Hello,

Our research institute fits prosthetic legs for walking trials, and we need a passive prosthetic foot that adapts to the ground. The feet our volunteers wear now stay flat, so a stone under the sole tips them and a cross slope twists the stump. We need about 20 a year.

The wearer weighs up to 100 kg. In our gait lab the ankle moment reaches about 1.4 N m per kg as the heel lifts. The foot should settle over a stone 10 mm high under the middle of the sole, stand on cross slopes of 1 in 8, and let the toes bend up by at least 50 degrees at push-off. It must then be firm enough to push off from. Before anyone wears it, it has to pass ISO 10328 for this weight, with two million cycles at about 1.3 kN.

It should match an adult's other foot: no longer than 285 mm and no wider than 90 mm. The face that carries the leg may be at most 115 mm above level ground. We would like the foot to weigh 450 g, without adapter and pylon, because mass at the end of the leg tires people quickly.

Above it comes our usual hardware: a pyramid adapter with four M6 screws on a 36 mm square, and a 30 mm pylon.

Volunteers will walk through rain, mud, sand and streams, and rinse the foot under a tap. It has no power supply to draw on. Our technician must be able to readjust it and change worn parts with hand tools.

Please aim for 4,000 euros per foot, including its share of any tooling spread over the first year's 20. How and where it is made is up to you.

Kind regards

# The design

**What the step asks of the foot**

The weight is 100 × 9.81 = 981 N, and the ankle moment at heel-off is 1.4 × 100 = 140 N m. The foot must be limp when it touches a stone and stiff a moment later, without power.

**Limp first, stiff later**

1. **A hinged arch with a tie, not a leaf spring.** A carbon leaf 80 mm wide that carries 140 N m at 500 MPa is about 4.6 mm thick. Bowing it 10 mm over a 160 mm span takes about 4.5 kN, and the wearer weighs 981 N. So two rigid arches meet at a hinge, and a jointed sole with cords ties their feet together. Slack cords let the sole drape; taut cords carry the load.

2. **The hinge sits high.** With the foot flat it is 76 mm above the ground and the cords run 6 mm above the ground, a lever of 70 mm. The tie carries 140 / 0.070 = 2,000 N. The 115 mm limit leaves room for this and for the ankle plate.

3. **Five chains side by side.** Each is 11.5 mm wide. The gaps of 4.5 and 5.5 mm hold spacers, the springs' lower eyes and the arches' legs, which makes 77.5 mm. Six chains would need about 93 mm, over the limit. Three would be so wide that one stone lifts a third of the sole. Each of the five cords carries 400 N.

**Joints that open one way**

4. **Links roll on each other without pins.** Flat end faces meet when a joint is straight and stop it there. Below them, noses of 2 mm radius roll on each other. The cord runs 0.4 mm above the nose centres, so its pull closes the joint. A tooth in the next link's gap keeps the two in line, and two rubber elastics hold them together with 1.7 N each.

5. **The joint behind the ball is turned over.** Its elastics lie at the sole, so it opens there and lets the toes rise, by up to 65 degrees. A socket turns on a knuckle there, and the cord passes 3.55 mm below the knuckle's centre. Raising the toes 52 degrees therefore winds in about 3.55 × 0.91 = 3.2 mm of cord. The heel joint's bend gives most of it back, and the rest tightens the arch for push-off.

**The cords**

6. **HMPE braid, 1.5 mm, not steel rope.** At the ball it winds round an aluminium saddle of 6 mm radius, eight cord diameters across. Steel rope would tire in bends this tight. The spliced eyes hold 2.5 kN, six times the load at heel-off.

7. **One adjuster per cord.** Braid beds in, and five cords must share the load. Each ends at an M3 stud in its heel link. A capstan nut, turned with a 1 mm pin through the tread, draws it back 2.5 mm or lets it out 1.3 mm. A rubber plug shuts the slot and locks the nut.

**Arches and shafts**

8. **The ankle plate is one piece with the rear arch.** A bolted plate would put 140 N m through the 26 mm neck. With two screws 18 mm apart, one would see 7.8 kN at every step, close to the proof load of an M6 stainless screw. In one piece the neck is solid, 14 × 26 mm. It has a section modulus of 14 × 26² / 6 = 1,577 mm³ and sees 89 MPa nominally. A 7 × 18 mm pocket for lightness would leave 1,316 mm³ and 106 MPa. Both arches are aluminium 7075-T6.

9. **Hinge.** Tie and weight together give √(2,000² + 981²) = 2.2 kN. On two polymer bushes of 6 × 8 mm that is 23 MPa. I estimate 53 MPa with the weight on one edge of the foot; the bushes must take 80.

10. **Ball shaft.** With all the weight on the middle link, the 6 mm shaft bends between prongs 49 mm apart: 490 N × 21.8 mm over 20.8 mm³ is just over 500 MPa. So it is hardened 420 stainless, solid in the middle and drilled from its ends for lightness.

**A heel that lands flat**

11. The five heel links and a rounded heel body are tied by two shafts and swing 25 degrees on the rear arch, between metal stops. Two small springs return them. The heel body's underside rises at 18 degrees, so the links' round corners strike first, close under the pivot.

12. The heel body is titanium, bare and passivated, because stones would scrape through an anodised coat. Aluminium would save about 20 g. The heel links stay aluminium for mass, and stones will scrape the coat off their treads.

**Making twenty a year**

- **Link halves of sole and toes (66 per foot, ten shapes):** sintered PA12. Ten injection moulds at perhaps 3,000 euros would add 1,500 euros to each foot. Sintering also allows the hollows and undercut pockets; the teeth get 0.25 mm of play in their gaps.
- **Arches, heel body, heel links, saddles:** milled from solid. Inside corners of the arches and heel are mostly 3.2 mm or more, for the cutter. The cross bores of the arches and the heel body are finished in line in a jig.
- **Elastics (66 per foot, three shapes):** moulded EPDM, as are the five slot plugs. At 1,320 elastics a year, small moulds pay. A 30 mm lead on one tail pulls each in and is then snipped off.
- **Pins, shafts, studs, nuts, spacers:** turned; hardened pins and shafts are ground.
- **Bought:** adapter, receiver, pylon, bushes, springs, clips, dowels, screws, link nuts and the braid. The 142 link screws and nuts are titanium, for mass.

There are no cables or hoses besides the five cords.

**Assembly and service**

1. Close each link over its contents. String the chain from heel to toe, fitting two elastics at each joint, and close the tip link over the pin in the cord's eye.
2. Set the middle three chains side by side with the spacers, add the front arch, then the outer chains, and push the ball shaft through.
3. Fit the springs, horn pin, rear arch, arch pin and ear pin.
4. Slide on the heel body and close its two shafts.
5. Set each cord just taut at toe-off, which leaves about 0.75 mm of slack in the flat foot. Press in the plugs.
6. Screw on the adapter and clamp the pylon's receiver on it.

To change a cord, the technician opens one tip link and pulls one plug. Many link screws face a neighbouring chain. At the long toes the neighbour can be bent aside; elsewhere the chain must first come off its shafts and the horn pin, which takes only hand tools.

**Check against the brief**

- **Length 285 mm:** met, 258 mm flat.
- **Width 90 mm:** met, 80.6 mm over the ends of the horn pin.
- **Mounting face 115 mm:** met as drawn, about 103 mm. The rolling joint and the rubber facing must share the 12 mm that are left.
- **Toes 50 degrees:** met. The cords come taut at 52, and the joint bends to 65.
- **10 mm stone:** to be tested. The joints allow about 34 × sin 18° + 28 × sin 12.5° = 17 mm; the loaded cords will leave less, above all with a stone under one chain.
- **Cross slope 1 in 8:** missed, and the edge load is to be tested. Ball and heel links sit on common shafts and the cords have no equaliser, so the weight goes to one edge. I estimate 1.1 kN in the outer cord, against 2.5 kN. The ground falls 77.5 / 8 = 9.7 mm across the foot, or 7.1 degrees, so a joint rolling 8 degrees each way against rubber must go under the adapter; its strength within the 115 mm has to be worked out.
- **Firm push-off, 100 kg and ISO 10328:** to be tested. The rear arch's neck is at an estimated 80% of its fatigue strength at test level, and a break there means a fall. A pocket would save about 6 g and bring it to 96%, so the neck stays solid. The front arch's fork and span see 120 MPa at heel-off against the neck's 89, which by the same measure is 80 × 120 / 89 = 108%. So before the test both must get 120 / 89 = 1.35 times the section modulus, at some cost in mass, and the test must watch them too. The cord's life round its small eyes is also open.
- **Mass 450 g:** missed, at about 545 g. Arches 193, heel body 57, heel links 69, nylon links about 160, the rest 65. The rear arch is sized for fatigue and the front one must be, and I put that first. Will the institute accept this, plus what the rolling joint, the rubber facing and the stronger front arch add?
- **Adapter and pylon:** met, M6 on a 36 mm square and 30 mm.
- **Water and dirt:** fresh water runs out again, since no joint is sealed and the foot drains. Corrosion isn't shown: the aluminium heel links touch a steel shaft, steel pins and titanium screws and will lose some of their coat, so how to insulate them has to be worked out, and proved by soaking. Wear by sand in the open joints and bushes is to be tested. Salt water would attack the 420 steel and any scratched aluminium. Grip and wear of the treads are missed: the nylon ones are bare and will wear, and they and the metal heel can slip on wet stone. So all treads must get a rubber facing, split like the links and open at the plugs, at some cost in height and mass. At the ball joint the elastics' pockets open in the tread, and beside the capstan nuts the heel links have only about 2 mm of tread, so the facing's shape and hold there have to be worked out.
- **No power:** met.
- **Hand tools:** met. The arch pin and the bushes are pressed in, so a hand-screwed clamp with sleeves comes with the feet to change them.
- **Price:** not costed. Sintered links, no large tooling and bought ankle hardware serve it, but the 4,000 euros stay open until milling, turning, sintering, the small moulds, bought parts, assembly and the changes named above are quoted and added up, which must come before release.

The model that follows doesn't have the rolling joint, the rubber facing, the stronger front arch and the heel links' insulation yet. All four hold up its release.

design.py (build123d, millimetres) builds the pieces and their assembly, and ends with product, the parts list, where each made piece names the folder of its shop programs. Its other words: bodies: what moves as one, the first standing still; joins: how the copies of a body hold; joints: a tree, each at 0 in the pose drawn; after: joints that move first; stops: copies that meet at the end of a range; loops: pins that close a linkage; springs: their two ends; cables: drawn only; order: each copy with the way it comes from, and how far; show: about six seconds of the product at work; stands: false if it is held, hung or bolted down; part_of: the larger machine; carries: the load of its use; yearly: how many are made in a year; spec: the ratings, loads, sizes and flows of such a product; tools: tool points with their payload. Part 1 of 2:

FILE: design.py
"""A hinged arch stands on five chains of rolling links, each tied by a tendon."""
import functools
import math
from itertools import accumulate

from build123d import *


# ---- Chains. In a link, x runs toward the heel, y across and z up from the line of its screws.
CHAIN_Y = (-33, -16, 0, 16, 33)
LINK_W = 11.5
HALF_W = LINK_W / 2
FOOT_HALF_W = CHAIN_Y[-1] + HALF_W
FACE, FACE_GAP = 7, 0.1  # from a screw to the link's flat end face; two faces meet when their joint is straight
JOINT_SPAN, WIDE_SPAN = 2 * FACE + FACE_GAP, 15.1  # between the screws on both sides of a joint; the ball and heel joints are the wide ones
SOLE_SPAN, TURN_SPAN, BALL_SPAN, TIP_SPAN = 13.5, 15.5, 15, 9.5  # between a link's two screws
ROLLER_DROP = 2  # the joint behind the ball link lies lower, and opens upward
PAD_Z, BELLY_Z, HEEL_TREAD_Z = -10, -9, -9.5  # the treads of forefoot, sole and heel
NOSE_R, NOSE_Z = 2, -4  # the links roll on these noses, just under the tendon, so that its pull holds the toes straight
TOOTH_ROOT, TOOTH_ROOT_R, TOOTH_TIP, TOOTH_TIP_R, TOOTH_HALF_W = (6.5, 0.8), 1.7, (9.2, 0.3), 1.4, 2.25  # from a link's rear screw; it keeps the next link in line
KNUCKLE, KNUCKLE_R, SOCKET_ANGLES = (3.3, 0.5), 4.2, (-45, 58)  # from the ball link's rear screw; the turning link's socket turns on it
PRINT_PLAY = 0.25
LUG_END_R = 1.2
LINK_EDGE_R = 0.6
FLANGE_R, FLANGE_T, RECESS_R, RECESS_T = 8.3, 1.1, 5.5, 1.3  # a side wall of each link laps over the next
LUG_Y, LUG_Z, LUG_R, LUG_BORE = 3, 5.6, 2.75, 2.7
LUG_TOP = LUG_Z + LUG_R
CONE_ROOM, CROWN_Z = 4.1, 5
BALL_CONE_ROOM_L, TAIL_ROOM, TAIL_ROOM_X = 3.8, 2, 5.2  # in the ball link's ramp the pocket narrows to a slot for the tail, and leaves a wall to the shaft's bore
LINK_SCREW_D, LINK_SCREW_L, LINK_SCREW_HOLE = 2.5, 8, 2.7
HEAD_BORE, HEAD_DEPTH, NUT_AF, NUT_DEPTH, NUT_H = 5, 2.7, 5.15, 2.8, 2
PEG_D, PEG_L = 2, 1.2  # pegs on the head half locate the nut half
CORE_WALL, CORE_END, CORE_TOP, CORE_FLOOR = 1, 3.7, 2.3, -6  # the halves are hollow between their screws and solid over the tread

# ---- Tendons: heat-set HMPE braid with an eye in each end, good for 2.5 kN there; the tapered splices are 2 mm thick. Each carries 400 N at heel-off.
# Steel rope over the turning link's first screw would tire in bends this tight and shear the ball joint, so a cord runs under it
TENDON_D = 1.5
SLOT_HALF_W, SLOT_FLOOR, SLOT_ROOF = 1.2, -4.35, -2.3  # the tendon's channel under the screws
TENDON_Z, LOW_TENDON_Z = SLOT_FLOOR + TENDON_D / 2, SLOT_ROOF - TENDON_D / 2  # on the floor, and under the two low screws of the ball joint
FAIRLEAD_R, FAIRLEAD_X, FAIRLEAD_ANGLE, LIP_X = 14, 4, 13, 2  # it rides on a hump in each end of a link; in tip and ball link on a lip of the head half that has no seam
SOLE_HUMP_X, SOLE_HUMP_ROOT_R = 1, 1  # the sole's humps bear the stone under a link: they lie where the link is deep, and both halves carry them
SOLE_HUMP_ENDS = (-CORE_END - 0.5, SLOT_FLOOR - 0.7), (FACE + 1, SLOT_FLOOR - 1.8)  # of the channel's floor, from the screw toward the joint
SADDLE_R, SADDLE_X, SADDLE_T, SADDLE_EYE_R = 6, 16.8, 2.2, 4.6  # the ball joint winds the tendon round a metal saddle, eight cord diameters across
SADDLE = SADDLE_X, LOW_TENDON_Z - ROLLER_DROP + TENDON_D / 2 + SADDLE_R
STOP_D, STOP_L, STOP_CHAMFER, STOP_AT, EYE_HALF_W = 4, 9.4, 0.2, (-TIP_SPAN / 2, TENDON_Z), 1  # the pin through the tendon's eye in the tip link

# ---- Elastics
WAIST_D, CONE_D, CONE_L, TAIL_L = 1.8, 3.8, 3.4, 2.2
# Free lengths from cone to cone. A straight joint stretches its two elastics by a sixth, to 1.7 N each
ELASTIC_FREE, BALL_ELASTIC_FREE, HEEL_ELASTIC_FREE = 12, 13, 15  # on seats 14.1, 15.1 and 17.6 apart
LEAD_L = 30  # left on one tail to pull its cone through both lugs, and snipped off afterwards
CONE_SINK, BALL_CONE_SINK = (JOINT_SPAN - ELASTIC_FREE) / 2, 1.5  # elastics are drawn at their free length: the front cone lies so far in its lug, and the rear one by the rest of the stretch
ELASTIC_BEND_R = 1.4

# ---- Ball of the foot
BALL_SHAFT = (9.5, 9)  # from the ball link's front screw
BOSS_R = 6.5
SHAFT_D, SHAFT_PLAY, SHAFT_SINK = 6, 0.04, 1.7
SHAFT_TAP, SHAFT_PITCH, SHAFT_TAP_L, SHAFT_DRILL_L = 4, 0.7, 9, 28  # drilled deep for lightness, and solid in the middle where it bends most
SHAFT_SCREW_L, SHAFT_SCREW_HEAD = 8, 8
SHAFT_HOLE = 6.3  # in the printed links
TIE_D = 5.9  # drawn bar; it only keeps the heel links in line
SHAFT_L = 2 * (FOOT_HALF_W - SHAFT_SINK)
SHAFT_CSK_D, SHAFT_END_CSK_D = SHAFT_SCREW_HEAD + 0.3, SHAFT_SCREW_HEAD - 2 * SHAFT_SINK
SPACER_D, SPACER_W, SPACER_BORE = 13, 4.3, 6.1
SPACER_Y = CHAIN_Y[3] / 2
LEAD_IN = 0.3

# ---- Heel, from the heel link's front screw
HEEL_SPAN = 13.5
HEEL_PIVOT, HEEL_TIE, HORN = (24, 4), (30, -4), (-1.5, 10.3)
HEEL_BOSS_R, HORN_R, HORN_PIN_D = 6.2, 4, 3
HEEL_BACK_X, HEEL_STEP_Z, HEEL_SHOULDER_Z, HEEL_RIB_T = 36.2, 4.3, 3.6, 1
HEEL_FACE_X, HEEL_SEAT_X, HEEL_EDGE = FACE + FACE_GAP - WIDE_SPAN, 2.5, 0.4
HEEL_SWING = 44  # the heel link's nose and its gap for the tooth leave room for this bend
HEEL_FLOOR, HEEL_ROOF, HEEL_FAIRLEAD_R, HEEL_FAIRLEAD_X, HEEL_MOUTH_R = -4.2, -2.1, 8, 1, 1.5  # the tendon's channel
DOWELS, DOWEL_D, DOWEL_L = ((18.4, 1.7), (32.8, 1.4)), 2, 6  # they hold the halves' shaft bores in line
# The tendon's stud lies in a slot of the tread, which keys its square head. A capstan nut, turned with a 1 mm pin, draws it back 2.5 mm or lets it out 1.3
STUD_D, STUD_PITCH, STUD_L, STUD_X, STUD_Z = 3, 0.5, 17, 6, -4
STUD_HEAD_L, STUD_HEAD_W, STUD_NECK_D, STUD_NECK_L, STUD_CHAMFER = 7, 3.5, 2.3, 1, 0.3
STUD_EYE_D, STUD_BAR_R = 1.6, 1.5  # the tendon's eye lies round a bar two cords thick, which is fully rounded at the head's nose and at both mouths of the hole
STUD_EYE_X = 2 * STUD_BAR_R + STUD_EYE_D / 2
STUD_SLOT_X, STUD_SLOT_HALF_W, ANCHOR_X, ANCHOR_END = 3.4, STUD_HEAD_W / 2 + 0.1, 17, 26.1
CAPSTAN_D, CAPSTAN_H, CAPSTAN_HOLES, CAPSTAN_HOLE_D, CAPSTAN_HOLE_DEPTH = 6.4, 3, 8, 1.2, 1
WINDOW_L, WINDOW_HALF_W, TREAD_T = CAPSTAN_H + 0.4, CAPSTAN_D / 2 + 0.3, 1.5
PLUG_T, PLUG_SINK, PLUG_SQUEEZE, PLUG_NUB_D = 2, 0.2, 0.15, 1.1  # a rubber plug shuts the slot, and its nub locks the nut
HORN_HEAD_D, HORN_HEAD_H, HORN_CROWN, HORN_CHAMFER = 4.6, 1.2, 0.8, 0.3
CLIP_D, CLIP_T, CLIP_GROOVE_W = 2.3, 0.6, 0.65  # DIN 6799
CLIP_GROOVE = 2 * FOOT_HALF_W + 0.05
HORN_PIN_L = CLIP_GROOVE + 1.8
HEEL_PLAY = 0.3
LANE_CORNER = (HEEL_BACK_X + HEEL_PLAY, HEEL_STEP_Z + 1.5)  # of the room that the heel leaves for its links
FINGER_W, FINGER_END = 4.3, 34.2  # two fingers carry the heel on its shafts
FINGERS_HALF_W = SPACER_Y + FINGER_W / 2
HEEL_MID_Z = -2
# x, half width, bottom, top, fullness above, fullness below
HEEL_ROWS = [(17.5, 36.5, -8, 13.2, 9, 7), (19, 38, -9, 15, 7, 7), (24, 38.7, -9.5, 16.6, 5.5, 7), (31, 38.7, -9.5, 16.5, 4.6, 7), (37, 38.4, -9.5, 15.3, 3.8, 6),
             (42.5, 36.2, -9.5, 13.3, 3.2, 5), (48, 31.2, -9.3, 10.3, 2.8, 4), (53, 23.4, -8.3, 6.5, 2.5, 3.3), (56, 15.3, -6.6, 3, 2.3, 2.6), (57.5, 7.7, -4.5, 0.4, 2.1, 2.2), (58, 2.5, -2.8, -1.2, 2, 2)]
HEEL_CEILING, HEEL_RIM_Y, LEG_SLOT_W, LEG_SLOT_END = 11.5, 31, 6.6, 33.5
ROCKER_X, ROCKER_ANGLE = 30.5, 18  # the underside rises from here, so that the links' round corners take the heel strike, close under the pivot
# At heel strike a ledge in each leg's slot lands in a notch of that leg; at the other end of the swing two horns land under the legs
PIVOT_SWING, LEDGE_X, LEDGE_TOP, LEDGE_CORNER_R, STOP_GAP, NOTCH_PLAY = 25, 28, 14.5, 1.1, 0.1, 1
# The heel is hollowed in steps from below: ceiling, and half of its plan
HEEL_HOLLOWS = [(HEEL_CEILING, [(10, HEEL_RIM_Y), (35.5, HEEL_RIM_Y, 6), (41.8, 20, 14), (43.7, 0, 40)]), (9.5, [(30, HEEL_RIM_Y), (39.6, HEEL_RIM_Y, 6), (44.8, 20, 14), (46.6, 0, 40)]),
                (7.5, [(30, HEEL_RIM_Y), (42.3, HEEL_RIM_Y, 6), (47.6, 19, 16), (49.6, 0, 40)]), (5, [(30, HEEL_RIM_Y), (44.6, HEEL_RIM_Y, 6), (50.4, 19, 16), (52.6, 0, 40)]),
                (2, [(30, 33.5), (44, 33.5, 6), (52.8, 19, 18), (55, 0, 40)])]
RIB_Z, BAY_R = 5, 4.3  # above this level the fingers run on as ribs to the back wall, and part the hollow into three bays
FINGER_NOTCH = (25, -1)  # the fingers are cut back in front of the lower shaft
ROOF_POCKET_X, ROOF_POCKET_L, ROOF_POCKET_W, ROOF_POCKET_R, ROOF_POCKET_PITCH, ROOF_POCKET_Z = 28, 15, 9.6, 4.3, 15.2, 14  # one over each of the three middle links

# ---- Arches. Rows: x, half width, bottom, top, corner radius
FRONT_L = 136.5  # ball shaft to arch pin
PRONG_IN, PRONG_OUT, CHEEK_R = 22.4, 27, 7.5
HEAD_W, HEAD_R, CLEVIS_W, CLEVIS_OUT, CLEVIS_DEPTH = 14, 17.6, 15.2, 16, 21
MILL_R = 3.2  # inside corners of the arches and the heel
FRONT_ROWS = [(0, PRONG_OUT, -6.2, 6.2, 0.8), (9, 27, -6.5, 6.3, 0.9), (16, 26.3, -6, 6.5, 1.4), (22, 23, -5.1, 6.3, 2.6), (27, 18.7, -4.8, 5.7, 3.4), (33, 15.7, -5.4, 4.6, 3.8),
              (43, 14.7, -8.2, 1.7, 3.8), (55, 14.4, -11.8, -1.7, 3.8), (70, 14.3, -14.3, -4.5, 3.8), (83, 14.3, -14.9, -5.5, 3.8), (95, 14.4, -13.6, -4.3, 3.8),
              (107, 14.6, -11, -1.6, 3.7), (116, 15.3, -8.6, 1.7, 3.2), (123, 16, -8, 5, 2), (130, 16, -8.2, 7.1, 1.1), (FRONT_L, CLEVIS_OUT, -CHEEK_R, CHEEK_R, 0.9)]
FORK = [(-12, PRONG_IN), (11.5, PRONG_IN, 8), (20, 12.5, 25), (28, 0, 4)]  # half of the opening between the prongs
FORK_BEVEL, FORK_BEVEL_Z = [(-12, 19.5), (14.5, 25.8, 8), (26.5, 15.5, 25), (44, 0, 4)], (1.5, 8)  # its bevel, and the heights between which it widens
# A shallow flute lightens the underside. It leaves a web of 5.5 mm, so that the span is no more stressed than the fork: 120 MPa at heel-off, for which both must still be strengthened
FLUTE_ROWS = [(38, 6, -19, -7.2, 5), (43, 9.5, -19, -5.2, 5), (49, 11, -19, -5.7, 5), (56, 11, -19, -7.5, 5), (70, 10.8, -23, -10.2, 5), (83, 10.8, -23, -11.2, 5),
              (95, 10.9, -23, -9.8, 5), (102, 10.6, -23, -8.5, 5), (107.5, 9, -23, -8.2, 5), (113, 6, -23, -10.4, 5)]
REAR_EYE = (70.4, -9.4)  # the heel pivot, from the arch pin
EAR, EAR_PIN_D, EAR_PIN_L, EAR_PIN_BORE = (45.3, 7.2), 2.5, 51, 2.6
EAR_CLIP_D, EAR_CLIP_T, EAR_GROOVE_W, EAR_GROOVE = 1.9, 0.5, 0.55, 16.8  # DIN 6799 clips inside the ears keep the pin
LEG_UNDER = -15.8  # the legs' flat undersides, on which the horns of the second and fourth heel links land
# The rear arch's rows have a radius for the upper and one for the lower corners.
REAR_ROWS = [(4, 5.5, -14.5, 12, 1.5, 1.5), (10, 6.8, -17, 12.2, 1.2, 1.4), (12, 8, -17.7, 11.8, 1.6, 1.8), (14.5, 8.9, -18, 11.1, 2.3, 2.6), (17, 10.4, -17.9, 10.2, 3.4, 4.2),
             (20.5, 13.2, -17.3, 8.9, 4.6, 6), (26, 14.8, -16.4, 6.8, 5.2, 7), (31, 18.2, -15.9, 5.4, 5, 7.5), (36, 22.3, LEG_UNDER, 4.6, 4.2, 7), (39, 24.5, LEG_UNDER, 5.9, 3.2, 6.2),
             (41.5, 25.9, LEG_UNDER, 9, 2.4, 5.2), (45.5, 26.9, LEG_UNDER, 10.7, 1.8, 3.6), (49.5, 27, LEG_UNDER, 8.9, 1.5, 2.4), (53, 27, -15.5, 3.4, 1.3, 1.6), (58, 27, -15.2, -0.3, 1.1, 1.1),
             (64, 27, -15.2, -1, 0.9, 0.9), (68, 27, -15.5, -2.2, 0.8, 0.8), (REAR_EYE[0], PRONG_OUT, -15.6, -2.7, 0.8, 0.8), (72.5, 27, -15.2, -3.5, 0.8, 0.8), (74.4, 27, -14.1, -4.7, 0.8, 0.8),
             (75.8, 27, -12.4, -6.4, 0.8, 0.8), (76.5, 27, -10.6, -8, 0.8, 0.8)]
# Half of the opening in which the springs rise; it leaves the legs thick at their knees, where they twist, and over the horns
LEG_GAP = [(82, PRONG_IN), (52, PRONG_IN, 6), (46, 19.4, 8), (33.5, 11.3, 20), (19, 5.8, 10), (12, 0, 5.4)]
LEG_TILT = 52  # of the leg's axis against the rear arch's z
HEAD_FLAT_R = 14.5
HEAD_SLOT_X, HEAD_SLOT_W, HEAD_SLOT_Z = 7, 7, 3  # lightens the head from below
ARCH_PIN_D, ARCH_PIN_L, ARCH_PIN_TIGHT, PIN_CHAMFER = 6, 32, 0.03, 0.3  # it is pressed into the head and turns in the cheeks
JOURNAL_PLAY, SEAT_TAPER_L = 0.02, 0.5  # only its seat in the head is oversize; its ends are 6 h9, as the stock bushes (6 E10) ask
BUSH_WALL, BUSH_FLANGE_T, BUSH_PLAY, EYE_BUSH_L, HINGE_BUSH_L = 0.5, 0.5, 0.06, 5, 8
EYE_BORE, HINGE_BORE = SHAFT_D + 2 * BUSH_WALL, ARCH_PIN_D + 2 * BUSH_WALL
SPRING_D, SPRING_WIRE, SPRING_COILS = 6.4, 0.8, 21  # stretched by 2.6 to 12.6 mm, each pulls 5 to 15 N

# ---- Ankle: z runs up the leg from the arch pin
# The plate is one piece with the rear arch's head, so that no screw carries the ankle's 140 N m through the neck
NECK_HALF_L, NECK_FILLET, NECK_BLEND_R = 13, 8, 7  # the neck is solid, for its fatigue strength
PLATE_W, PLATE_CORNER_D, PLATE_Z, PLATE_T = 50.5, 65.5, 20.5, 6
PLATE_WINDOW_L, PLATE_WINDOW_W, PLATE_WINDOW_Y = 24, 10, 18.6  # they also drain the hollow under the adapter
BOLT_SQUARE, BOLT_D, BOLT_HOLE, BOLT_CSK_D = 36, 6, 6.6, 13.44  # standard four-hole prosthetic pattern
ADAPTER_Z, ADAPTER_T = PLATE_Z + PLATE_T, 5.5
DOME_R, DOME_Z, DOME_BLEND_R, ADAPTER_EDGE = 24, 16.2, 2, 0.4
PYRAMID_TOP_Z, PYRAMID_TOP_W, PYRAMID_ANGLE = 49, 16, 15  # standard modular pyramid
SET_SCREW_D, SET_SCREW_L, SET_SCREW_Z = 8, 12, 45.3
RECEIVER_Z, RECEIVER_TOP, RECEIVER_FLAT, RECEIVER_CREASE = 34.8, 80, 18.3, (20.7, 46.6)
SOCKET_W, SOCKET_R, SOCKET_Z, SOCKET_TOP = 24.5, 5, 39, 53  # room for the pyramid to tilt 7 degrees each way
PYLON_D, PYLON_WALL, PYLON_Z, PYLON_TOP = 30, 2, 58, 90  # standard 30 mm pylon, cut short

BALL_BEND, SOLE_BENDS, HEEL_BEND = 52, (-2, -1, -3), -29
BALL_POLE, SOLE_POLE, HEEL_POLE = KNUCKLE, (JOINT_SPAN / 2, NOSE_Z - 0.2), TOOTH_TIP


def at(x, z, angle=0, y=0):
    """A place in the foot's fore-and-aft plane; a positive angle raises the heel end."""
    return Pos(x, y, z) * Rot(0, -angle, 0)


def xz(place, x=0, z=0):
    p = (place * Pos(x, 0, z)).position
    return p.X, p.Z


def polar(centre, r, angle):
    return centre[0] + r * math.cos(math.radians(angle)), centre[1] + r * math.sin(math.radians(angle))


def shifted(a, b):
    return a[0] + b[0], a[1] + b[1]


def bearing(a, b):
    return math.degrees(math.atan2(b[1] - a[1], b[0] - a[0]))


def across(pole, bend, span=JOINT_SPAN):
    """From the rear screw of a link, over a bent joint, to the front screw of the next."""
    return at(*pole, bend) * at(span - pole[0], -pole[1])


def arch_angles(ball, pivot):
    """The slopes of the front and the rear arch that span from the ball shaft to the heel pivot."""
    chord, rear = math.dist(ball, pivot), math.hypot(*REAR_EYE)
    front = bearing(ball, pivot) + math.degrees(math.acos((FRONT_L**2 + chord**2 - rear**2) / (2 * FRONT_L * chord)))
    return front, bearing(polar(ball, FRONT_L, front), pivot) - bearing((0, 0), REAR_EYE)


def sole_places(ball_bend, sole_bends, heel_bend):
    """The front screws of the turning link, the three sole links and the heel link."""
    places = [BALL * at(BALL_SPAN, -ROLLER_DROP) * across(BALL_POLE, ball_bend, WIDE_SPAN)]
    rear = places[0] * at(TURN_SPAN, ROLLER_DROP)
    for bend in sole_bends:
        places.append(rear * across(SOLE_POLE, bend))
        rear = places[-1] * at(SOLE_SPAN, 0)
    return [*places, rear * across(HEEL_POLE, heel_bend, WIDE_SPAN)]


BALL = at(-BALL_SHAFT[0], -PAD_Z)
TOE = BALL * at(-JOINT_SPAN - SOLE_SPAN, 0)
SHORT_TIP, LONG_TIP = BALL * at(-JOINT_SPAN, 0), TOE * at(-JOINT_SPAN, 0)
TURN, *SOLES, HEEL = sole_places(BALL_BEND, SOLE_BENDS, HEEL_BEND)
BALL_AXIS, HEEL_AXIS, HEEL_SLOPE = xz(BALL, *BALL_SHAFT), xz(HEEL, *HEEL_PIVOT), BALL_BEND + sum(SOLE_BENDS) + HEEL_BEND
FRONT_SLOPE, REAR_SLOPE = arch_angles(BALL_AXIS, HEEL_AXIS)
ARCH_AXIS = polar(BALL_AXIS, FRONT_L, FRONT_SLOPE)
FRONT, REAR = at(*BALL_AXIS, FRONT_SLOPE), at(*ARCH_AXIS, REAR_SLOPE)
ANKLE = REAR * at(0, 0, LEG_TILT)
SPRING_ENDS = xz(HEEL, *HORN), xz(REAR, *EAR)


# ---------------------------------------------------------------- sketches and features that the pieces share
def roller(centre, r):
    """A circle that an outline wraps round; with a negative radius it lies outside the outline."""
    return *centre, r, "wrapped"


def tangent(a, ra, b, rb):
    """The slope of the line that touches two circles, which lie to its left if their radii are positive."""
    return bearing(a, b) + math.degrees(math.asin((ra - rb) / math.dist(a[:2], b[:2])))


def outline(*corners):
    """A closed profile through sharp corners (x, z), rounded corners (x, z, radius) and rollers."""
    pairs = list(zip(corners, corners[1:] + corners[:1]))
    sense = math.copysign(1, sum(a[0] * b[1] - a[1] * b[0] for a, b in pairs))
    radius = lambda c: sense * c[2] if len(c) == 4 else 0
    slopes, bends = [tangent(a, radius(a), b, radius(b)) for a, b in pairs], []
    for c, come, go in zip(corners, slopes[-1:] + slopes, slopes):
        if r := radius(c):
            turn = (go - come) % math.copysign(360, r)
            bends.append([polar(c, r, come + turn * k / 2 - 90) for k in range(3)])
        elif len(c) == 3:
            turn = (go - come + 180) % 360 - 180
            r = math.copysign(c[2], turn)
            centre = polar(c, r / math.cos(math.radians(turn / 2)), come + turn / 2 + 90)
            bends.append([polar(centre, r, come + turn * k / 2 - 90) for k in range(3)])
        else:
            bends.append([c])
    with BuildSketch() as sketch:
        with BuildLine():
            for bend, following in zip(bends, bends[1:] + bends[:1]):
                if len(bend) == 3:
                    ThreePointArc(*bend)
                Line(bend[-1], following[0])
        make_face()
    return sketch.sketch


def prism(sketch, y0, y1, mode=Mode.ADD):
    """Extrudes a side-view sketch from y0 to y1."""
    extrude(Plane.XZ.offset(-y0) * sketch, amount=y1 - y0, dir=(0, 1, 0), mode=mode)


def rod_x(x0, x1, y, z, d, mode=Mode.ADD):
    with Locations(Pos((x0 + x1) / 2, y, z) * Rot(0, 90, 0)):
        Cylinder(d / 2, abs(x1 - x0), mode=mode)


def rod_y(centres, y0, y1, d, mode=Mode.SUBTRACT):
    with Locations(*[Pos(x, (y0 + y1) / 2, z) * Rot(90, 0, 0) for x, z in centres]):
        Cylinder(d / 2, abs(y1 - y0), mode=mode)


def block(xs, ys, zs, mode=Mode.ADD):
    with Locations((sum(xs) / 2, sum(ys) / 2, sum(zs) / 2)):
        Box(*(abs(b - a) for a, b in (xs, ys, zs)), mode=mode)


def shaft_bores(centres, bore):
    """Through a link half, with the countersink for the shaft's end screw."""
    rod_y(centres, -HALF_W, 0, bore)
    with Locations(*[Pos(x, -HALF_W, z) * Rot(-90, 0, 0) for x, z in centres]):
        Cone(SHAFT_CSK_D / 2, bore / 2, (SHAFT_CSK_D - bore) / 2, align=(Align.CENTER, Align.CENTER, Align.MIN), mode=Mode.SUBTRACT)


def cross_bore(centre, half_width, d):
    """In line across the foot, with a lead-in at both mouths."""
    rod_y([centre], -half_width - 1, half_width + 1, d)
    with Locations(*[Pos(centre[0], side * (half_width - LEAD_IN), centre[1]) * Rot(-90 * side, 0, 0) for side in (-1, 1)]):
        Cone(d / 2, d / 2 + 1, 1, align=(Align.CENTER, Align.CENTER, Align.MIN), mode=Mode.SUBTRACT)


def turned(*profile):
    """A solid of revolution about z, from its (radius, z) corners."""
    revolve(Plane.XZ * outline(*profile), Axis.Z)


def smooth(rows, count):
    """Rows at even steps on curves that pass through the given ones and never overshoot them."""
    steps = [math.hypot(b[0] - a[0], max(abs(v - u) for u, v in zip(a[1:4], b[1:4]))) for a, b in zip(rows, rows[1:])]
    rates = [[(v - u) / h for u, v in zip(a, b)] for a, b, h in zip(rows, rows[1:], steps)]
    slopes = [rates[0], *([2 * p * q / (p + q) if p * q > 0 else 0 for p, q in zip(a, b)] for a, b in zip(rates, rates[1:])), rates[-1]]
    starts, out = [0, *accumulate(steps)], []
    for i in range(count):
        s = i * starts[-1] / (count - 1)
        k = max(j for j in range(len(steps)) if starts[j] <= s)
        t, h = (s - starts[k]) / steps[k], steps[k]
        out.append([(1 + 2 * t) * (1 - t) ** 2 * a + t * (1 - t) ** 2 * h * p + t * t * (3 - 2 * t) * b + t * t * (t - 1) * h * q
                    for a, b, p, q in zip(rows[k], rows[k + 1], slopes[k], slopes[k + 1])])
    return out


def eye(row, way):
    """Rows that close an arch's end in a half round about its pivot."""
    x, half, z0, z1, *corners = row
    radius, mid = (z1 - z0) / 2, (z0 + z1) / 2
    return [(x + way * radius * math.sin(t), half, mid - radius * math.cos(t), mid + radius * math.cos(t), *corners) for t in map(math.radians, (20, 40, 60, 78))][::way]


def bar_sections(rows, count):
    return [Plane.YZ.offset(x) * outline((half, z0, r[-1]), (half, z1, r[0]), (-half, z1, r[0]), (-half, z0, r[-1])) for x, half, z0, z1, *r in smooth(rows, count)]


def plan(half, z):
    """An outline that is symmetric about the foot's middle, seen from above."""
    return Plane.XY.offset(z) * outline(*half, *[(x, -y, *r) for x, y, *r in half[::-1] if y])


def heel_section(x, half, z0, z1, above, below):
    """Two half superellipses that meet on the heel's widest line."""
    turns, edges = [math.radians(t) for t in range(0, 181, 10)], []
    for high, n in ((z1 - HEEL_MID_Z, above), (z0 - HEEL_MID_Z, below)):
        reach = [(abs(math.cos(t)) ** n + math.sin(t) ** n) ** (-1 / n) for t in turns]
        points = [Vector(x, half * r * math.cos(t), HEEL_MID_Z + high * r * math.sin(t)) for t, r in zip(turns, reach)]
        edges.append(Edge.make_spline(points, [Vector(0, 0, high), Vector(0, 0, -high)], parameters=turns, scale=False))
    return Face(Wire(edges))


# ---------------------------------------------------------------- the white links, each of two halves
def link_blank(part, profile):
    prism(profile, -HALF_W, 0)
    fillet(part.faces().sort_by(Axis.Y)[0].edges(), LINK_EDGE_R)


def link_end(screw, way, top=LUG_TOP):
    """Corners of a link's end: the top of its flat face, and the nose under it."""
    return shifted(screw, (way * FACE, top)) + (LUG_END_R,), roller(shifted(screw, (way * (FACE - NOSE_R), NOSE_Z)), NOSE_R)


def along_link(section, x0, x1, screw, up):
    """Cuts a (y, z) section, given for a lug on top, from x0 to x1."""
    profile = outline(*[(y, screw[1] + up * z, *r) for y, z, *r in section])
    extrude(Plane.YZ.offset(min(x0, x1)) * profile, amount=abs(x1 - x0), dir=(1, 0, 0), mode=Mode.SUBTRACT)


def lug(screw, way, up=1, room=CONE_L + TAIL_L + 1, roofed=False):
    """The eye for an elastic, from the screw to the joint's face, and the pocket behind it for cone and tail."""
    x, wall, floor, far = screw[0], CONE_ROOM / 2 - LUG_Y, LUG_Z - CONE_ROOM / 2, 12
    rod_x(x - way, x + way * (FACE + 1), -LUG_Y, screw[1] + up * LUG_Z, LUG_BORE, Mode.SUBTRACT)
    roof = (wall, floor + CONE_ROOM, 2) if roofed else (wall, far)
    along_link([(-far, floor), (wall, floor, 2), roof, (-far, roof[1])], x, x - way * room, screw, up)
    if not roofed:
        side, top = -HALF_W - 0.1, LUG_TOP + 0.1
        along_link([(side, floor), (side, top, LUG_R + 0.2), (-1, top), (-1, far), (-far, far), (-far, floor)], x - way, x + way * (FACE + 1), screw, up)


def flange(screw, up=1, depth=4.9):
    """The side wall on a link's rear end."""
    x, z = screw
    with BuildSketch(mode=Mode.PRIVATE) as wall:
        with Locations(screw):
            Circle(FLANGE_R)
        add(outline(*[(x + u, z + up * v) for u, v in ((0, 1.2), (7.4, 1.2), (9.5, -1), (9.5, -depth), (0, -depth))]), mode=Mode.INTERSECT)
    prism(wall.sketch, -HALF_W, -HALF_W + FLANGE_T)


def recess(screw, up=1, flare=0):
    """The step in a link's front end that takes its neighbour's side wall."""
    x, z = screw
    step = outline(*[(x + u, z + up * v, *r) for u, v, *r in ((-11, 2.2 + flare), (-RECESS_R, 2.2), roller((0, 0), -RECESS_R), (1, -7.8), (1, -12), (-11, -12))])
    prism(step, -HALF_W, -HALF_W + RECESS_T, Mode.SUBTRACT)


def tooth(screw):
    prism(outline(roller(shifted(screw, TOOTH_ROOT), TOOTH_ROOT_R), roller(shifted(screw, TOOTH_TIP), TOOTH_TIP_R)), -TOOTH_HALF_W, 0)


def gap_profile(span=JOINT_SPAN, swing=()):
    """In front of a link's first screw, for the tooth of the link before; wider if it is to swing about the tooth's tip."""
    tip, reach, slope = shifted(TOOTH_TIP, (-span, 0)), math.dist(TOOTH_TIP, TOOTH_ROOT), bearing(TOOTH_TIP, TOOTH_ROOT)
    return outline(roller(tip, TOOTH_TIP_R + PRINT_PLAY), *[roller(polar(tip, reach, slope + turn), TOOTH_ROOT_R + PRINT_PLAY) for turn in (0, *swing)])


def tooth_gap():
    prism(gap_profile(), -TOOTH_HALF_W - PRINT_PLAY, 0, Mode.SUBTRACT)


def fairlead(screw, way):
    """The floor of the tendon's channel, from under a screw over the hump and out of the link's end."""
    apex = FAIRLEAD_X, SLOT_FLOOR + FAIRLEAD_R / math.cos(math.radians(FAIRLEAD_ANGLE)) - FAIRLEAD_R
    return [(screw[0] + way * u, screw[1] + v, *r) for u, v, *r in (polar(apex, -FAIRLEAD_X, FAIRLEAD_ANGLE), (*apex, FAIRLEAD_R), polar(apex, 5, -FAIRLEAD_ANGLE))]


def mouth(screw, way):
    """Corners of the tendon's channel at a link's end, from its floor round to its roof under the screw."""
    floor = fairlead(screw, way)
    return [*floor, (floor[-1][0], screw[1] + SLOT_ROOF), shifted(screw, (0, SLOT_ROOF))]


def tendon_slot(*corners):
    prism(outline(*corners), -SLOT_HALF_W, 0, Mode.SUBTRACT)


def lip(profile, screw, way, nuts):
    """Under a fairlead the head half reaches across the whole channel, and the nut half stands back."""
    start, hump, end = fairlead(screw, way)
    xs, zs = (screw[0] + way * (LIP_X - PRINT_PLAY * nuts), end[0]), (-12, screw[1] + SLOT_ROOF)
    if nuts:
        block(xs, (-SLOT_HALF_W, 0), zs, Mode.SUBTRACT)
    else:
        with BuildSketch(mode=Mode.PRIVATE) as ledge:
            add(profile)
            for corners in ([(start[0], zs[0]), start, hump, end, (end[0], zs[0])], [(xs[0], zs[0]), (xs[0], zs[1]), (xs[1], zs[1]), (xs[1], zs[0])]):
                add(outline(*corners), mode=Mode.INTERSECT)
        prism(ledge.sketch, 0, SLOT_HALF_W - 0.1)


def sole_hump(screw, way):
    """The tendon's channel from the core over the hump and out of the link's end, with its floor filleted into the wall."""
    inner, outer = [shifted(screw, (way * u, v)) for u, v in SOLE_HUMP_ENDS]
    hump, roof = shifted(screw, (way * SOLE_HUMP_X, SLOT_FLOOR - FAIRLEAD_R)), screw[1] + SLOT_ROOF
    with BuildPart(mode=Mode.PRIVATE) as channel:
        prism(outline(inner, roller(hump, -FAIRLEAD_R), outer, (outer[0], roof), (inner[0], roof)), -SLOT_HALF_W, 0)
        fillet(channel.faces().sort_by(Axis.Y)[0].edges().filter_by(Axis.Z, reverse=True).sort_by(Axis.Z)[:-1], SOLE_HUMP_ROOT_R)
    add(channel.part, mode=Mode.SUBTRACT)


def fastenings(screws, pegs, nuts):
    """A head half has the counterbores and pegs, a nut half the hexagon pockets and the pegs' sockets."""
    if nuts:
        rod_y(pegs, -PEG_L - PRINT_PLAY, 0, PEG_D + PRINT_PLAY)
        for screw in screws:
            prism(outline(*[polar(screw, NUT_AF / math.sqrt(3), a) for a in range(30, 390, 60)]), -HALF_W, -HALF_W + NUT_DEPTH, Mode.SUBTRACT)
    else:
        rod_y(pegs, 0, PEG_L, PEG_D, Mode.ADD)
        rod_y(screws, -HALF_W, -HALF_W + HEAD_DEPTH, HEAD_BORE)
    rod_y(screws, -HALF_W, 0, LINK_SCREW_HOLE)


def core(*corners):
    prism(outline(*[(x, z, 0.8) for x, z in corners]), -HALF_W + CORE_WALL, 0, Mode.SUBTRACT)


SOLE_SCREWS = ((0, 0), (SOLE_SPAN, 0))
TURN_SCREWS = ((0, 0), (TURN_SPAN, ROLLER_DROP))
BALL_SCREWS = ((0, 0), (BALL_SPAN, -ROLLER_DROP))
TIP_SCREWS = ((0, 0), (-TIP_SPAN, 0))
HEEL_SCREWS = ((0, 0), (HEEL_SPAN, 0))
WIDE_FACE = (WIDE_SPAN - FACE_GAP) / 2


@functools.cache
def sole_half(nuts, side):
    front, rear = SOLE_SCREWS
    profile = outline(*link_end(front, -1), (0.8, BELLY_Z, 2), (SOLE_SPAN - 0.8, BELLY_Z, 2), *link_end(rear, 1)[::-1])
    with BuildPart() as part:
        link_blank(part, profile)
        block((0, SOLE_SPAN), (-LINK_W, 0), (CROWN_Z, 12), Mode.SUBTRACT)
        for screw, way in ((front, -1), (rear, 1)):
            lug(screw, way, room=SOLE_SPAN / 2 + 1)
            prism(outline(*[(screw[0] + way * x, z) for x, z in ((-1, LUG_Z + 1), (3, LUG_Z + 1), (4, LUG_TOP + 1), (-1, LUG_TOP + 1))]), -0.6, 0, Mode.SUBTRACT)
            sole_hump(screw, way)
        flange(rear)
        recess(front)
        tooth(rear)
        tooth_gap()
        core((CORE_END, CORE_FLOOR), (SOLE_SPAN - CORE_END, CORE_FLOOR), (SOLE_SPAN - CORE_END, CORE_TOP), (CORE_END, CORE_TOP))
        fastenings(SOLE_SCREWS, [(1.5, -6.9), (SOLE_SPAN - 1.5, -6.9)], nuts)
        if side > 0:
            mirror(about=Plane.XZ, mode=Mode.REPLACE)
    return part.part


@functools.cache
def turning_half(nuts, side):
    """The link behind the ball link: its front lug lies at the sole, under the socket, and its rear lug on top."""
    front, rear = TURN_SCREWS
    tread, top, pole, pegs = PAD_Z + ROLLER_DROP, ROLLER_DROP + LUG_TOP, shifted(KNUCKLE, (-WIDE_SPAN, 0)), [(4.8, 6.6), (11.4, -6)]
    chin, horns = (-WIDE_FACE, -3.1), [polar(pole, KNUCKLE_R, angle) for angle in SOCKET_ANGLES]
    profile = outline((-WIDE_FACE, tread, LUG_END_R), (14.8, tread, 1), (16.2, -5.6), *link_end(rear, 1)[::-1], (2.8, top, 1.8), (1.4, FACE), roller(front, FACE), chin)
    with BuildPart() as part:
        link_blank(part, profile)
        prism(outline(*horns, roller(front, FACE), chin), -HALF_W + RECESS_T, -SLOT_HALF_W - PRINT_PLAY)
        rod_y([pole], -HALF_W, 0, 2 * (KNUCKLE_R + FACE_GAP))
        lug(front, -1, up=-1, room=8)
        lug(rear, 1)
        sole_hump(rear, 1)
        flange(rear)
        recess(front, up=-1, flare=2.5)
        tooth(rear)
        tendon_slot((-9, LOW_TENDON_Z), (TURN_SPAN - CORE_END, LOW_TENDON_Z), shifted(rear, (0, SLOT_ROOF)), (0, SLOT_ROOF - 0.1, FAIRLEAD_R), (-3.4, SLOT_ROOF + 0.4, 1), (-3.4, 3.4, 3), (1.8, 3.4), (1.8, 11), (-9, 11))
        rod_x(-9, TURN_SPAN - CORE_END, 0, LOW_TENDON_Z, 2 * SLOT_HALF_W, Mode.SUBTRACT)
        core((CORE_END, -CORE_TOP), (TURN_SPAN - CORE_END, -CORE_TOP), (TURN_SPAN - CORE_END, CORE_TOP + ROLLER_DROP), (CORE_END, CORE_TOP + ROLLER_DROP))
        fastenings(TURN_SCREWS, pegs, nuts)
        if nuts:
            rod_y(pegs, -HALF_W, -HALF_W + 1.5, 1.8)
        if side > 0:
            mirror(about=Plane.XZ, mode=Mode.REPLACE)
    return part.part


def tendon_saddle_profile(play=0):
    """It hangs on the ball shaft and on the ball link's rear screw, and its curve lies within the knuckle."""
    with BuildSketch() as sketch:
        add(outline(roller(BALL_SHAFT, SADDLE_EYE_R), roller(BALL_SCREWS[1], LINK_SCREW_HOLE / 2 + 0.8), roller(SADDLE, SADDLE_R), (*polar(SADDLE, SADDLE_R + 0.1, -14), 0.6), (14.4, 4, 3)))
        if play:
            offset(amount=play)
    return sketch.sketch


@functools.cache
def make_tendon_saddle():
    with BuildPart() as part:
        prism(tendon_saddle_profile(), -SADDLE_T / 2, SADDLE_T / 2)
        rod_y([BALL_SHAFT], -SADDLE_T, SADDLE_T, SHAFT_HOLE)
        rod_y([BALL_SCREWS[1]], -SADDLE_T, SADDLE_T, LINK_SCREW_HOLE)
    return part.part


@functools.cache
def ball_half(nuts, side):
    """The link on the ball shaft: its front lug lies on top, inside the ramp up to the boss, and its rear lug at the sole, under the knuckle."""
    front, rear = BALL_SCREWS
    pole, end, low = shifted(rear, KNUCKLE), BALL_SPAN + WIDE_FACE, LOW_TENDON_Z - ROLLER_DROP
    profile = outline(*link_end(front, -1, LUG_TOP - 0.4), (1.4, PAD_Z, 2), (end, PAD_Z, LUG_END_R), (end, -5.4), polar(pole, KNUCKLE_R + 0.02, -62), roller(pole, KNUCKLE_R),
                      polar(pole, KNUCKLE_R + 0.02, 130), roller(BALL_SHAFT, BOSS_R))
    with BuildPart() as part:
        link_blank(part, profile)
        lug(front, -1, room=BALL_CONE_ROOM_L, roofed=True)
        prism(outline(*[roller((x, LUG_Z), TAIL_ROOM / 2) for x in (BALL_CONE_ROOM_L / 2, TAIL_ROOM_X)]), -HALF_W, TAIL_ROOM / 2 - LUG_Y, Mode.SUBTRACT)
        lug(rear, 1, up=-1, room=7.4)
        lip(profile, front, -1, nuts)
        flange(rear, up=-1, depth=FACE)
        recess(front)
        tooth_gap()
        tendon_slot(*mouth(front, -1)[::-1], (CORE_END, low), (end + 1, low), (end + 1, 5), (BALL_SPAN + 1, 5), (CORE_END + 1, 0), (CORE_END + 1, SLOT_ROOF))
        rod_x(CORE_END, end + 1, 0, low, 2 * SLOT_HALF_W, Mode.SUBTRACT)
        prism(tendon_saddle_profile(PRINT_PLAY), -SLOT_HALF_W, 0, Mode.SUBTRACT)
        core((CORE_END, -4.4), (BALL_SPAN - CORE_END, -4.4), (BALL_SPAN - CORE_END, CORE_TOP), (CORE_END, CORE_TOP))
        shaft_bores([BALL_SHAFT], SHAFT_HOLE)
        fastenings(BALL_SCREWS, [(2.4, -7.2)], nuts)
        if side > 0:
            mirror(about=Plane.XZ, mode=Mode.REPLACE)
    return part.part


@functools.cache
def tip_half(nuts, side):
    rear, front = TIP_SCREWS
    nose, room = -TIP_SPAN - 5.6, CONE_L + TAIL_L + 0.4
    top, chin = link_end(rear, 1)
    profile = outline(top, (-6.5, LUG_TOP, 14), (nose, 3.2, 4), (nose, PAD_Z, 9), (-0.2, PAD_Z, 1.5), (1.4, -7.4), chin)
    with BuildPart() as part:
        link_blank(part, profile)
        lug(rear, 1, room=room)
        y, z = CONE_ROOM / 2 - LUG_Y - 0.1, LUG_Z - CONE_ROOM / 2 + 0.1
        loft([Plane.YZ.offset(x) * outline((y - out, z + rise, 1.9), (y - out, 12), (-12, 12), (-12, z + rise)) for x, out, rise in ((0.3 - room, 0, 0), (-room - 7.5, 4.5, 1))], ruled=True, mode=Mode.SUBTRACT)
        lip(profile, rear, 1, nuts)
        flange(rear)
        tooth(rear)
        tendon_slot(*mouth(rear, 1), (STOP_AT[0], SLOT_ROOF), (STOP_AT[0], SLOT_FLOOR - 1))
        prism(outline(roller(STOP_AT, STOP_D / 2 + TENDON_D + 0.2), (0, SLOT_FLOOR - 0.4), (0, TENDON_Z)), -EYE_HALF_W, 0, Mode.SUBTRACT)
        rod_y([STOP_AT], -(STOP_L + PRINT_PLAY) / 2, 0, STOP_D + PRINT_PLAY)
        fastenings(TIP_SCREWS, [(-12.3, -2.4)], nuts)
        if side > 0:
            mirror(about=Plane.XZ, mode=Mode.REPLACE)
    return part.part


def make_sole_link_head_half():
    return sole_half(nuts=False, side=-1)


def make_sole_link_nut_half():
    return sole_half(nuts=True, side=1)


def make_turning_link_head_half():
    return turning_half(nuts=False, side=-1)


def make_turning_link_nut_half():
    return turning_half(nuts=True, side=1)


def make_ball_link_head_half():
    return ball_half(nuts=False, side=-1)


def make_ball_link_nut_half():
    return ball_half(nuts=True, side=1)


def make_mirrored_ball_link_head_half():
    return ball_half(nuts=False, side=1)


def make_mirrored_ball_link_nut_half():
    return ball_half(nuts=True, side=-1)

def make_tip_link_head_half():
    return tip_half(nuts=False, side=-1)


def make_tip_link_nut_half():
    return tip_half(nuts=True, side=1)


# ---------------------------------------------------------------- heel
def heel_link_profile():
    pole = shifted(TOOTH_TIP, (-WIDE_SPAN, 0))
    return outline(roller(pole, pole[0] - HEEL_FACE_X), (0.9, HEEL_TREAD_Z, 2), (HEEL_BACK_X, HEEL_TREAD_Z, 5.8), (HEEL_BACK_X, HEEL_STEP_Z, 2), (30.6, HEEL_STEP_Z + 0.4, 2.2), roller(HEEL_PIVOT, HEEL_BOSS_R),
                   (18, LUG_TOP, 2.2), (HORN[0] + HORN_R, LUG_TOP, 1.7), roller(HORN, HORN_R), (-5.3, 6, 3), (HEEL_FACE_X, 3.6, 1.5))


def heel_shoulder_profile():
    """The step in the outer face where the elastic's cone lies."""
    return outline((HEEL_SEAT_X, HEEL_SHOULDER_Z, 1.1), (17, HEEL_SHOULDER_Z, 4), (19.5, 9), (19.5, 13), (HEEL_SEAT_X, 13))


def heel_recess_profile():
    return outline((-12, 1.4), (-RECESS_R, 1.4, 1.1), roller((0, 0), -RECESS_R), (1.5, -7, 1.1), (1.5, -13), (-12, -13))


def heel_gap_profile():
    return gap_profile(WIDE_SPAN, [HEEL_SWING])


def heel_channel_profile():
    """The tendon's way from its stud out over the fairlead. Floor and roof are rounded at the back for the two legs of its eye."""
    hump, end, low, high = (HEEL_FAIRLEAD_X, HEEL_FLOOR - HEEL_FAIRLEAD_R), STUD_SLOT_X + 3, HEEL_FLOOR - 3, HEEL_ROOF + 3
    return outline((-8, -8.7), roller(hump, -HEEL_FAIRLEAD_R), (STUD_SLOT_X, HEEL_FLOOR - 0.2, HEEL_MOUTH_R), (STUD_SLOT_X + 0.2, low), (end, low),
                   (end, high), (STUD_SLOT_X + 0.2, high), (STUD_SLOT_X, HEEL_ROOF, HEEL_MOUTH_R), (-3.4, HEEL_ROOF, 1.5), (-5, 0), (-9, 0))


def heel_slot_profile():
    return outline((STUD_SLOT_X, -13), (ANCHOR_END, -13), (ANCHOR_END, HEEL_ROOF, 1.1), (HEEL_SPAN + HEEL_ROOF, HEEL_ROOF, 2), (HEEL_SPAN + HEEL_ROOF, 1.4, 1.1), (STUD_SLOT_X, 1.4, 1.1))


def heel_window_profile():
    return outline((ANCHOR_X, -13), (ANCHOR_X + WINDOW_L, -13), (ANCHOR_X + WINDOW_L, STUD_Z, 1.1), (ANCHOR_X, STUD_Z, 1.1))


def heel_core_profiles():
    """In front of and round the two walls that key the stud, and behind the wall that its nut bears on."""
    floor, top, wall, key = HEEL_TREAD_Z + TREAD_T, HEEL_SHOULDER_Z - 1.2, STUD_SLOT_X, STUD_Z - STUD_HEAD_W / 2 + 0.1
    front = (wall, floor), (ANCHOR_X - 2, floor), (ANCHOR_X - 2, key), (7.5, key), (7.5, HEEL_ROOF), (HEEL_SPAN - wall, HEEL_ROOF), (HEEL_SPAN - wall, top), (wall, top)
    rear = (ANCHOR_X, floor), (ANCHOR_END, floor), (ANCHOR_END, STUD_Z + CAPSTAN_D / 2), (ANCHOR_X, STUD_Z + CAPSTAN_D / 2 + 0.9)
    return [outline(*[(x, z, 1.1) for x, z in corners]) for corners in (front, rear)]


HEEL_SHAFT_BORE, HORN_BORE, DOWEL_DEPTH = SHAFT_D, HORN_PIN_D + 0.1, DOWEL_L / 2 + 0.8


@functools.cache
def heel_half(tapped, side):
    with BuildPart() as part:
        prism(heel_link_profile(), -HALF_W, 0)
        chamfer(part.faces().sort_by(Axis.Y)[0].edges(), HEEL_EDGE)
        prism(heel_shoulder_profile(), -HALF_W, -HEEL_RIB_T, Mode.SUBTRACT)
        prism(heel_recess_profile(), -HALF_W, -HALF_W + RECESS_T, Mode.SUBTRACT)
        prism(heel_gap_profile(), -TOOTH_HALF_W - PRINT_PLAY, 0, Mode.SUBTRACT)
        prism(heel_channel_profile(), -SLOT_HALF_W, 0, Mode.SUBTRACT)
        prism(heel_slot_profile(), -STUD_SLOT_HALF_W, 0, Mode.SUBTRACT)
        prism(heel_window_profile(), -WINDOW_HALF_W, 0, Mode.SUBTRACT)
        for profile in heel_core_profiles():
            prism(profile, -HALF_W + CORE_WALL, 0, Mode.SUBTRACT)
        rod_y(HEEL_SCREWS, -HALF_W, 0, LINK_SCREW_D if tapped else LINK_SCREW_HOLE)
        if not tapped:
            rod_y(HEEL_SCREWS, -HALF_W, -HALF_W + HEAD_DEPTH, HEAD_BORE)
        rod_y(DOWELS, -DOWEL_DEPTH, 0, DOWEL_D)
        shaft_bores([HEEL_PIVOT, HEEL_TIE], HEEL_SHAFT_BORE)
        rod_y([HORN], -HALF_W, 0, HORN_BORE)
        rod_x(HEEL_FACE_X - 1, HEEL_SEAT_X + 0.5, -LUG_Y, LUG_Z, LUG_BORE, Mode.SUBTRACT)
        if side > 0:
            mirror(about=Plane.XZ, mode=Mode.REPLACE)
    return part.part


def make_heel_link_head_half():
    return heel_half(tapped=False, side=-1)


def make_heel_link_tapped_half():
    return heel_half(tapped=True, side=1)  # tapped in place of nuts


LEG_Y = (PRONG_IN + PRONG_OUT) / 2


def leg_slot_plan(side, end, r):
    y0, y1 = side * LEG_Y - LEG_SLOT_W / 2, side * LEG_Y + LEG_SLOT_W / 2
    return outline((10, y0), (end, y0, r), (end, y1, r), (10, y1))


def finger_plan(side):
    y0, y1 = side * SPACER_Y - FINGER_W / 2, side * SPACER_Y + FINGER_W / 2
    return outline((0, y0), (FINGER_END, y0, 0.5), (FINGER_END, y1, 0.5), (0, y1))


@functools.cache
def heel_dome():
    with BuildPart() as part:
        loft([heel_section(*row) for row in smooth(HEEL_ROWS, 22)])
    return part.part


def heel_bays(half):
    """One step of the hollow, between and beside the two ribs."""
    *flank, (x, y, _), (back, *_) = half
    wall = lambda at_y: back + (x - back) * at_y / y
    inner, outer = FINGERS_HALF_W - FINGER_W, FINGERS_HALF_W
    beside = [*flank, half[-2], (wall(outer), outer, BAY_R), (flank[0][0], outer)]
    return [plan([(flank[0][0], inner), (wall(inner / 2), inner, BAY_R)], 0), *[outline(*[(u, side * v, *r) for u, v, *r in beside]) for side in (-1, 1)]]


def heel_hollow():
    """All that the heel links, the rocker and the stepped hollow take from the heel, less the two fingers that carry it on the shafts."""
    back, step, r = *LANE_CORNER, HEEL_BOSS_R + HEEL_PLAY
    lane = outline((10, -15), (back, -15), (back, step, MILL_R), (31.6, step, 1), roller(HEEL_PIVOT, r), (10, HEEL_PIVOT[1] + r))
    with BuildPart() as part:
        prism(lane, -45, -LEG_Y)
        prism(lane, LEG_Y, 45)
        for ceiling, half in HEEL_HOLLOWS:
            for bay in heel_bays(half) if ceiling > RIB_Z else [plan(half, 0)]:
                extrude(Pos(0, 0, ceiling) * bay, amount=ceiling + 15, dir=(0, 0, -1))
        with BuildSketch(Plane.XY.offset(ROOF_POCKET_Z)):
            with Locations((ROOF_POCKET_X, 0)), GridLocations(0, ROOF_POCKET_PITCH, 1, 3):
                RectangleRounded(ROOF_POCKET_L, ROOF_POCKET_W, ROOF_POCKET_R)
        extrude(amount=HEEL_CEILING - ROOF_POCKET_Z)
        for side in (-1, 1):
            extrude(leg_slot_plan(side, LEDGE_X, LEDGE_CORNER_R), amount=25, dir=(0, 0, 1))
            extrude(Plane.XY.offset(LEDGE_TOP) * leg_slot_plan(side, LEG_SLOT_END, MILL_R), amount=10, dir=(0, 0, 1))
            extrude(finger_plan(side), amount=25, both=True, mode=Mode.SUBTRACT)
        block((10, FINGER_NOTCH[0]), (-LEG_Y, LEG_Y), (-15, FINGER_NOTCH[1]))
        prism(Pos(ROCKER_X, HEEL_TREAD_Z) * Rot(0, 0, ROCKER_ANGLE) * outline((-3, 0), (35, 0), (35, -15), (-3, -15)), -45, 45)
    return part.part


@functools.cache
def heel_skin():
    """The rounded heel, before its bores."""
    with BuildPart() as part:
        add(heel_dome())
        add(heel_hollow(), mode=Mode.SUBTRACT)
    return part.part


@functools.cache
def make_heel_body():
    with BuildPart() as part:
        add(heel_skin())
        for centre in (HEEL_PIVOT, HEEL_TIE):
            cross_bore(centre, FINGERS_HALF_W, HEEL_SHAFT_BORE)
    return part.part


# ---------------------------------------------------------------- arches
@functools.cache
def front_arch_skin():
    with BuildPart() as part:
        loft(bar_sections([*eye(FRONT_ROWS[0], -1), *FRONT_ROWS, *eye(FRONT_ROWS[-1], 1)], 56))
        extrude(plan(FORK, -20), amount=40, dir=(0, 0, 1), mode=Mode.SUBTRACT)
        loft([plan([(x - 0.4, 0.98 * y, *r) for x, y, *r in FORK], FORK_BEVEL_Z[0]), plan(FORK_BEVEL, FORK_BEVEL_Z[1])], ruled=True, mode=Mode.SUBTRACT)
        x, y = FRONT_L - CLEVIS_DEPTH, CLEVIS_W / 2
        extrude(Plane.XY.offset(-20) * outline((x, -y, MILL_R), (FRONT_L + 12, -y), (FRONT_L + 12, y), (x, y, MILL_R)), amount=40, dir=(0, 0, 1), mode=Mode.SUBTRACT)
        loft(bar_sections(FLUTE_ROWS, 20), mode=Mode.SUBTRACT)
    return part.part


@functools.cache
def make_front_arch():
    with BuildPart() as part:
        add(front_arch_skin())
        cross_bore((0, 0), PRONG_OUT, EYE_BORE)
        cross_bore((FRONT_L, 0), CLEVIS_OUT, HINGE_BORE)
    return part.part


def head_profile():
    """A disc about the arch pin, its neck, and the ankle plate's edge."""
    end, top, throat = PLATE_W / 2, ADAPTER_Z, (-NECK_HALF_L - NECK_BLEND_R - 0.7, PLATE_Z - NECK_BLEND_R)
    return Rot(0, 0, LEG_TILT) * outline((end, PLATE_Z), (end, top), (-end, top), (-end, PLATE_Z), roller(throat, -NECK_BLEND_R), roller((0, 0), HEAD_R),
                                         (-5, -21.5), (14, -13, 4), (17, -3, 8), (NECK_HALF_L, 8, 12), (NECK_HALF_L, PLATE_Z, NECK_FILLET))


def head_section():
    """Across the foot: the head, filleted into the plate."""
    half = [(HEAD_W / 2, -2 * HEAD_R), (HEAD_W / 2, PLATE_Z, NECK_FILLET), (PLATE_W / 2, PLATE_Z), (PLATE_W / 2, ADAPTER_Z)]
    return at(0, 0, LEG_TILT) * Plane.YZ.location * outline(*half, *[(-y, *rest) for y, *rest in half[::-1]])


def stop_notch():
    """Its floor clears the heel's ledge, and its front face meets the ledge's whole end when the heel has swung."""
    ahead, ceiling = LEDGE_X - HEEL_PIVOT[0] - STOP_GAP, HEEL_CEILING - HEEL_PIVOT[1] - NOTCH_PLAY
    corner = ahead / math.cos(math.radians(PIVOT_SWING)) - ceiling * math.tan(math.radians(PIVOT_SWING)), ceiling
    return Pos(*REAR_EYE) * Rot(0, 0, HEEL_SLOPE - REAR_SLOPE) * outline((*corner, MILL_R), (14, ceiling), (14, 18), polar(corner, 9, 90 + PIVOT_SWING))


@functools.cache
def ankle_head():
    with BuildPart() as part:
        prism(head_profile(), -PLATE_W, PLATE_W)
        extrude(head_section(), amount=PLATE_W, both=True, mode=Mode.INTERSECT)
        extrude(at(0, 0, LEG_TILT) * plate_profile(), amount=PLATE_W, both=True, mode=Mode.INTERSECT)
    return part.part


@functools.cache
def rear_arch_skin():
    with BuildPart() as part:
        loft(bar_sections(REAR_ROWS, 64))
        for side in (-1, 1):
            rod_y([(0, 0)], side * HEAD_W / 2, side * HEAD_W, 2 * HEAD_FLAT_R)
        prism(stop_notch(), -FOOT_HALF_W, FOOT_HALF_W, Mode.SUBTRACT)
        add(ankle_head())
        extrude(plan(LEG_GAP, -25), amount=50, dir=(0, 0, 1), mode=Mode.SUBTRACT)
    return part.part


def head_slot_profile():
    y = HEAD_SLOT_W / 2
    return Plane.XY.offset(HEAD_SLOT_Z) * outline((HEAD_SLOT_X, -y, MILL_R), (26, -y, MILL_R), (26, y, MILL_R), (HEAD_SLOT_X, y, MILL_R))


@functools.cache
def make_rear_arch():
    top = at(0, 0, LEG_TILT) * Pos(0, 0, ADAPTER_Z)
    with BuildPart() as part:
        add(rear_arch_skin())
        extrude(head_slot_profile(), amount=30, dir=(0, 0, -1), mode=Mode.SUBTRACT)
        extrude(top * plate_windows(), amount=-PLATE_T - 1, mode=Mode.SUBTRACT)
        with Locations(top), GridLocations(BOLT_SQUARE, BOLT_SQUARE, 2, 2):
            Hole(BOLT_D / 2, PLATE_T + 1)
        cross_bore((0, 0), HEAD_W / 2, ARCH_PIN_D)
        cross_bore(REAR_EYE, PRONG_OUT, EYE_BORE)
        rod_y([EAR], -PRONG_OUT - 1, PRONG_OUT + 1, EAR_PIN_BORE)
    return part.part


# ---------------------------------------------------------------- ankle
def plate_profile():
    with BuildSketch() as sketch:
        Rectangle(PLATE_W, PLATE_W)
        Circle(PLATE_CORNER_D / 2, mode=Mode.INTERSECT)
    return sketch.sketch


def plate_windows():
    with BuildSketch() as sketch:
        with GridLocations(0, 2 * PLATE_WINDOW_Y, 1, 2):
            RectangleRounded(PLATE_WINDOW_L, PLATE_WINDOW_W, MILL_R)
    return sketch.sketch
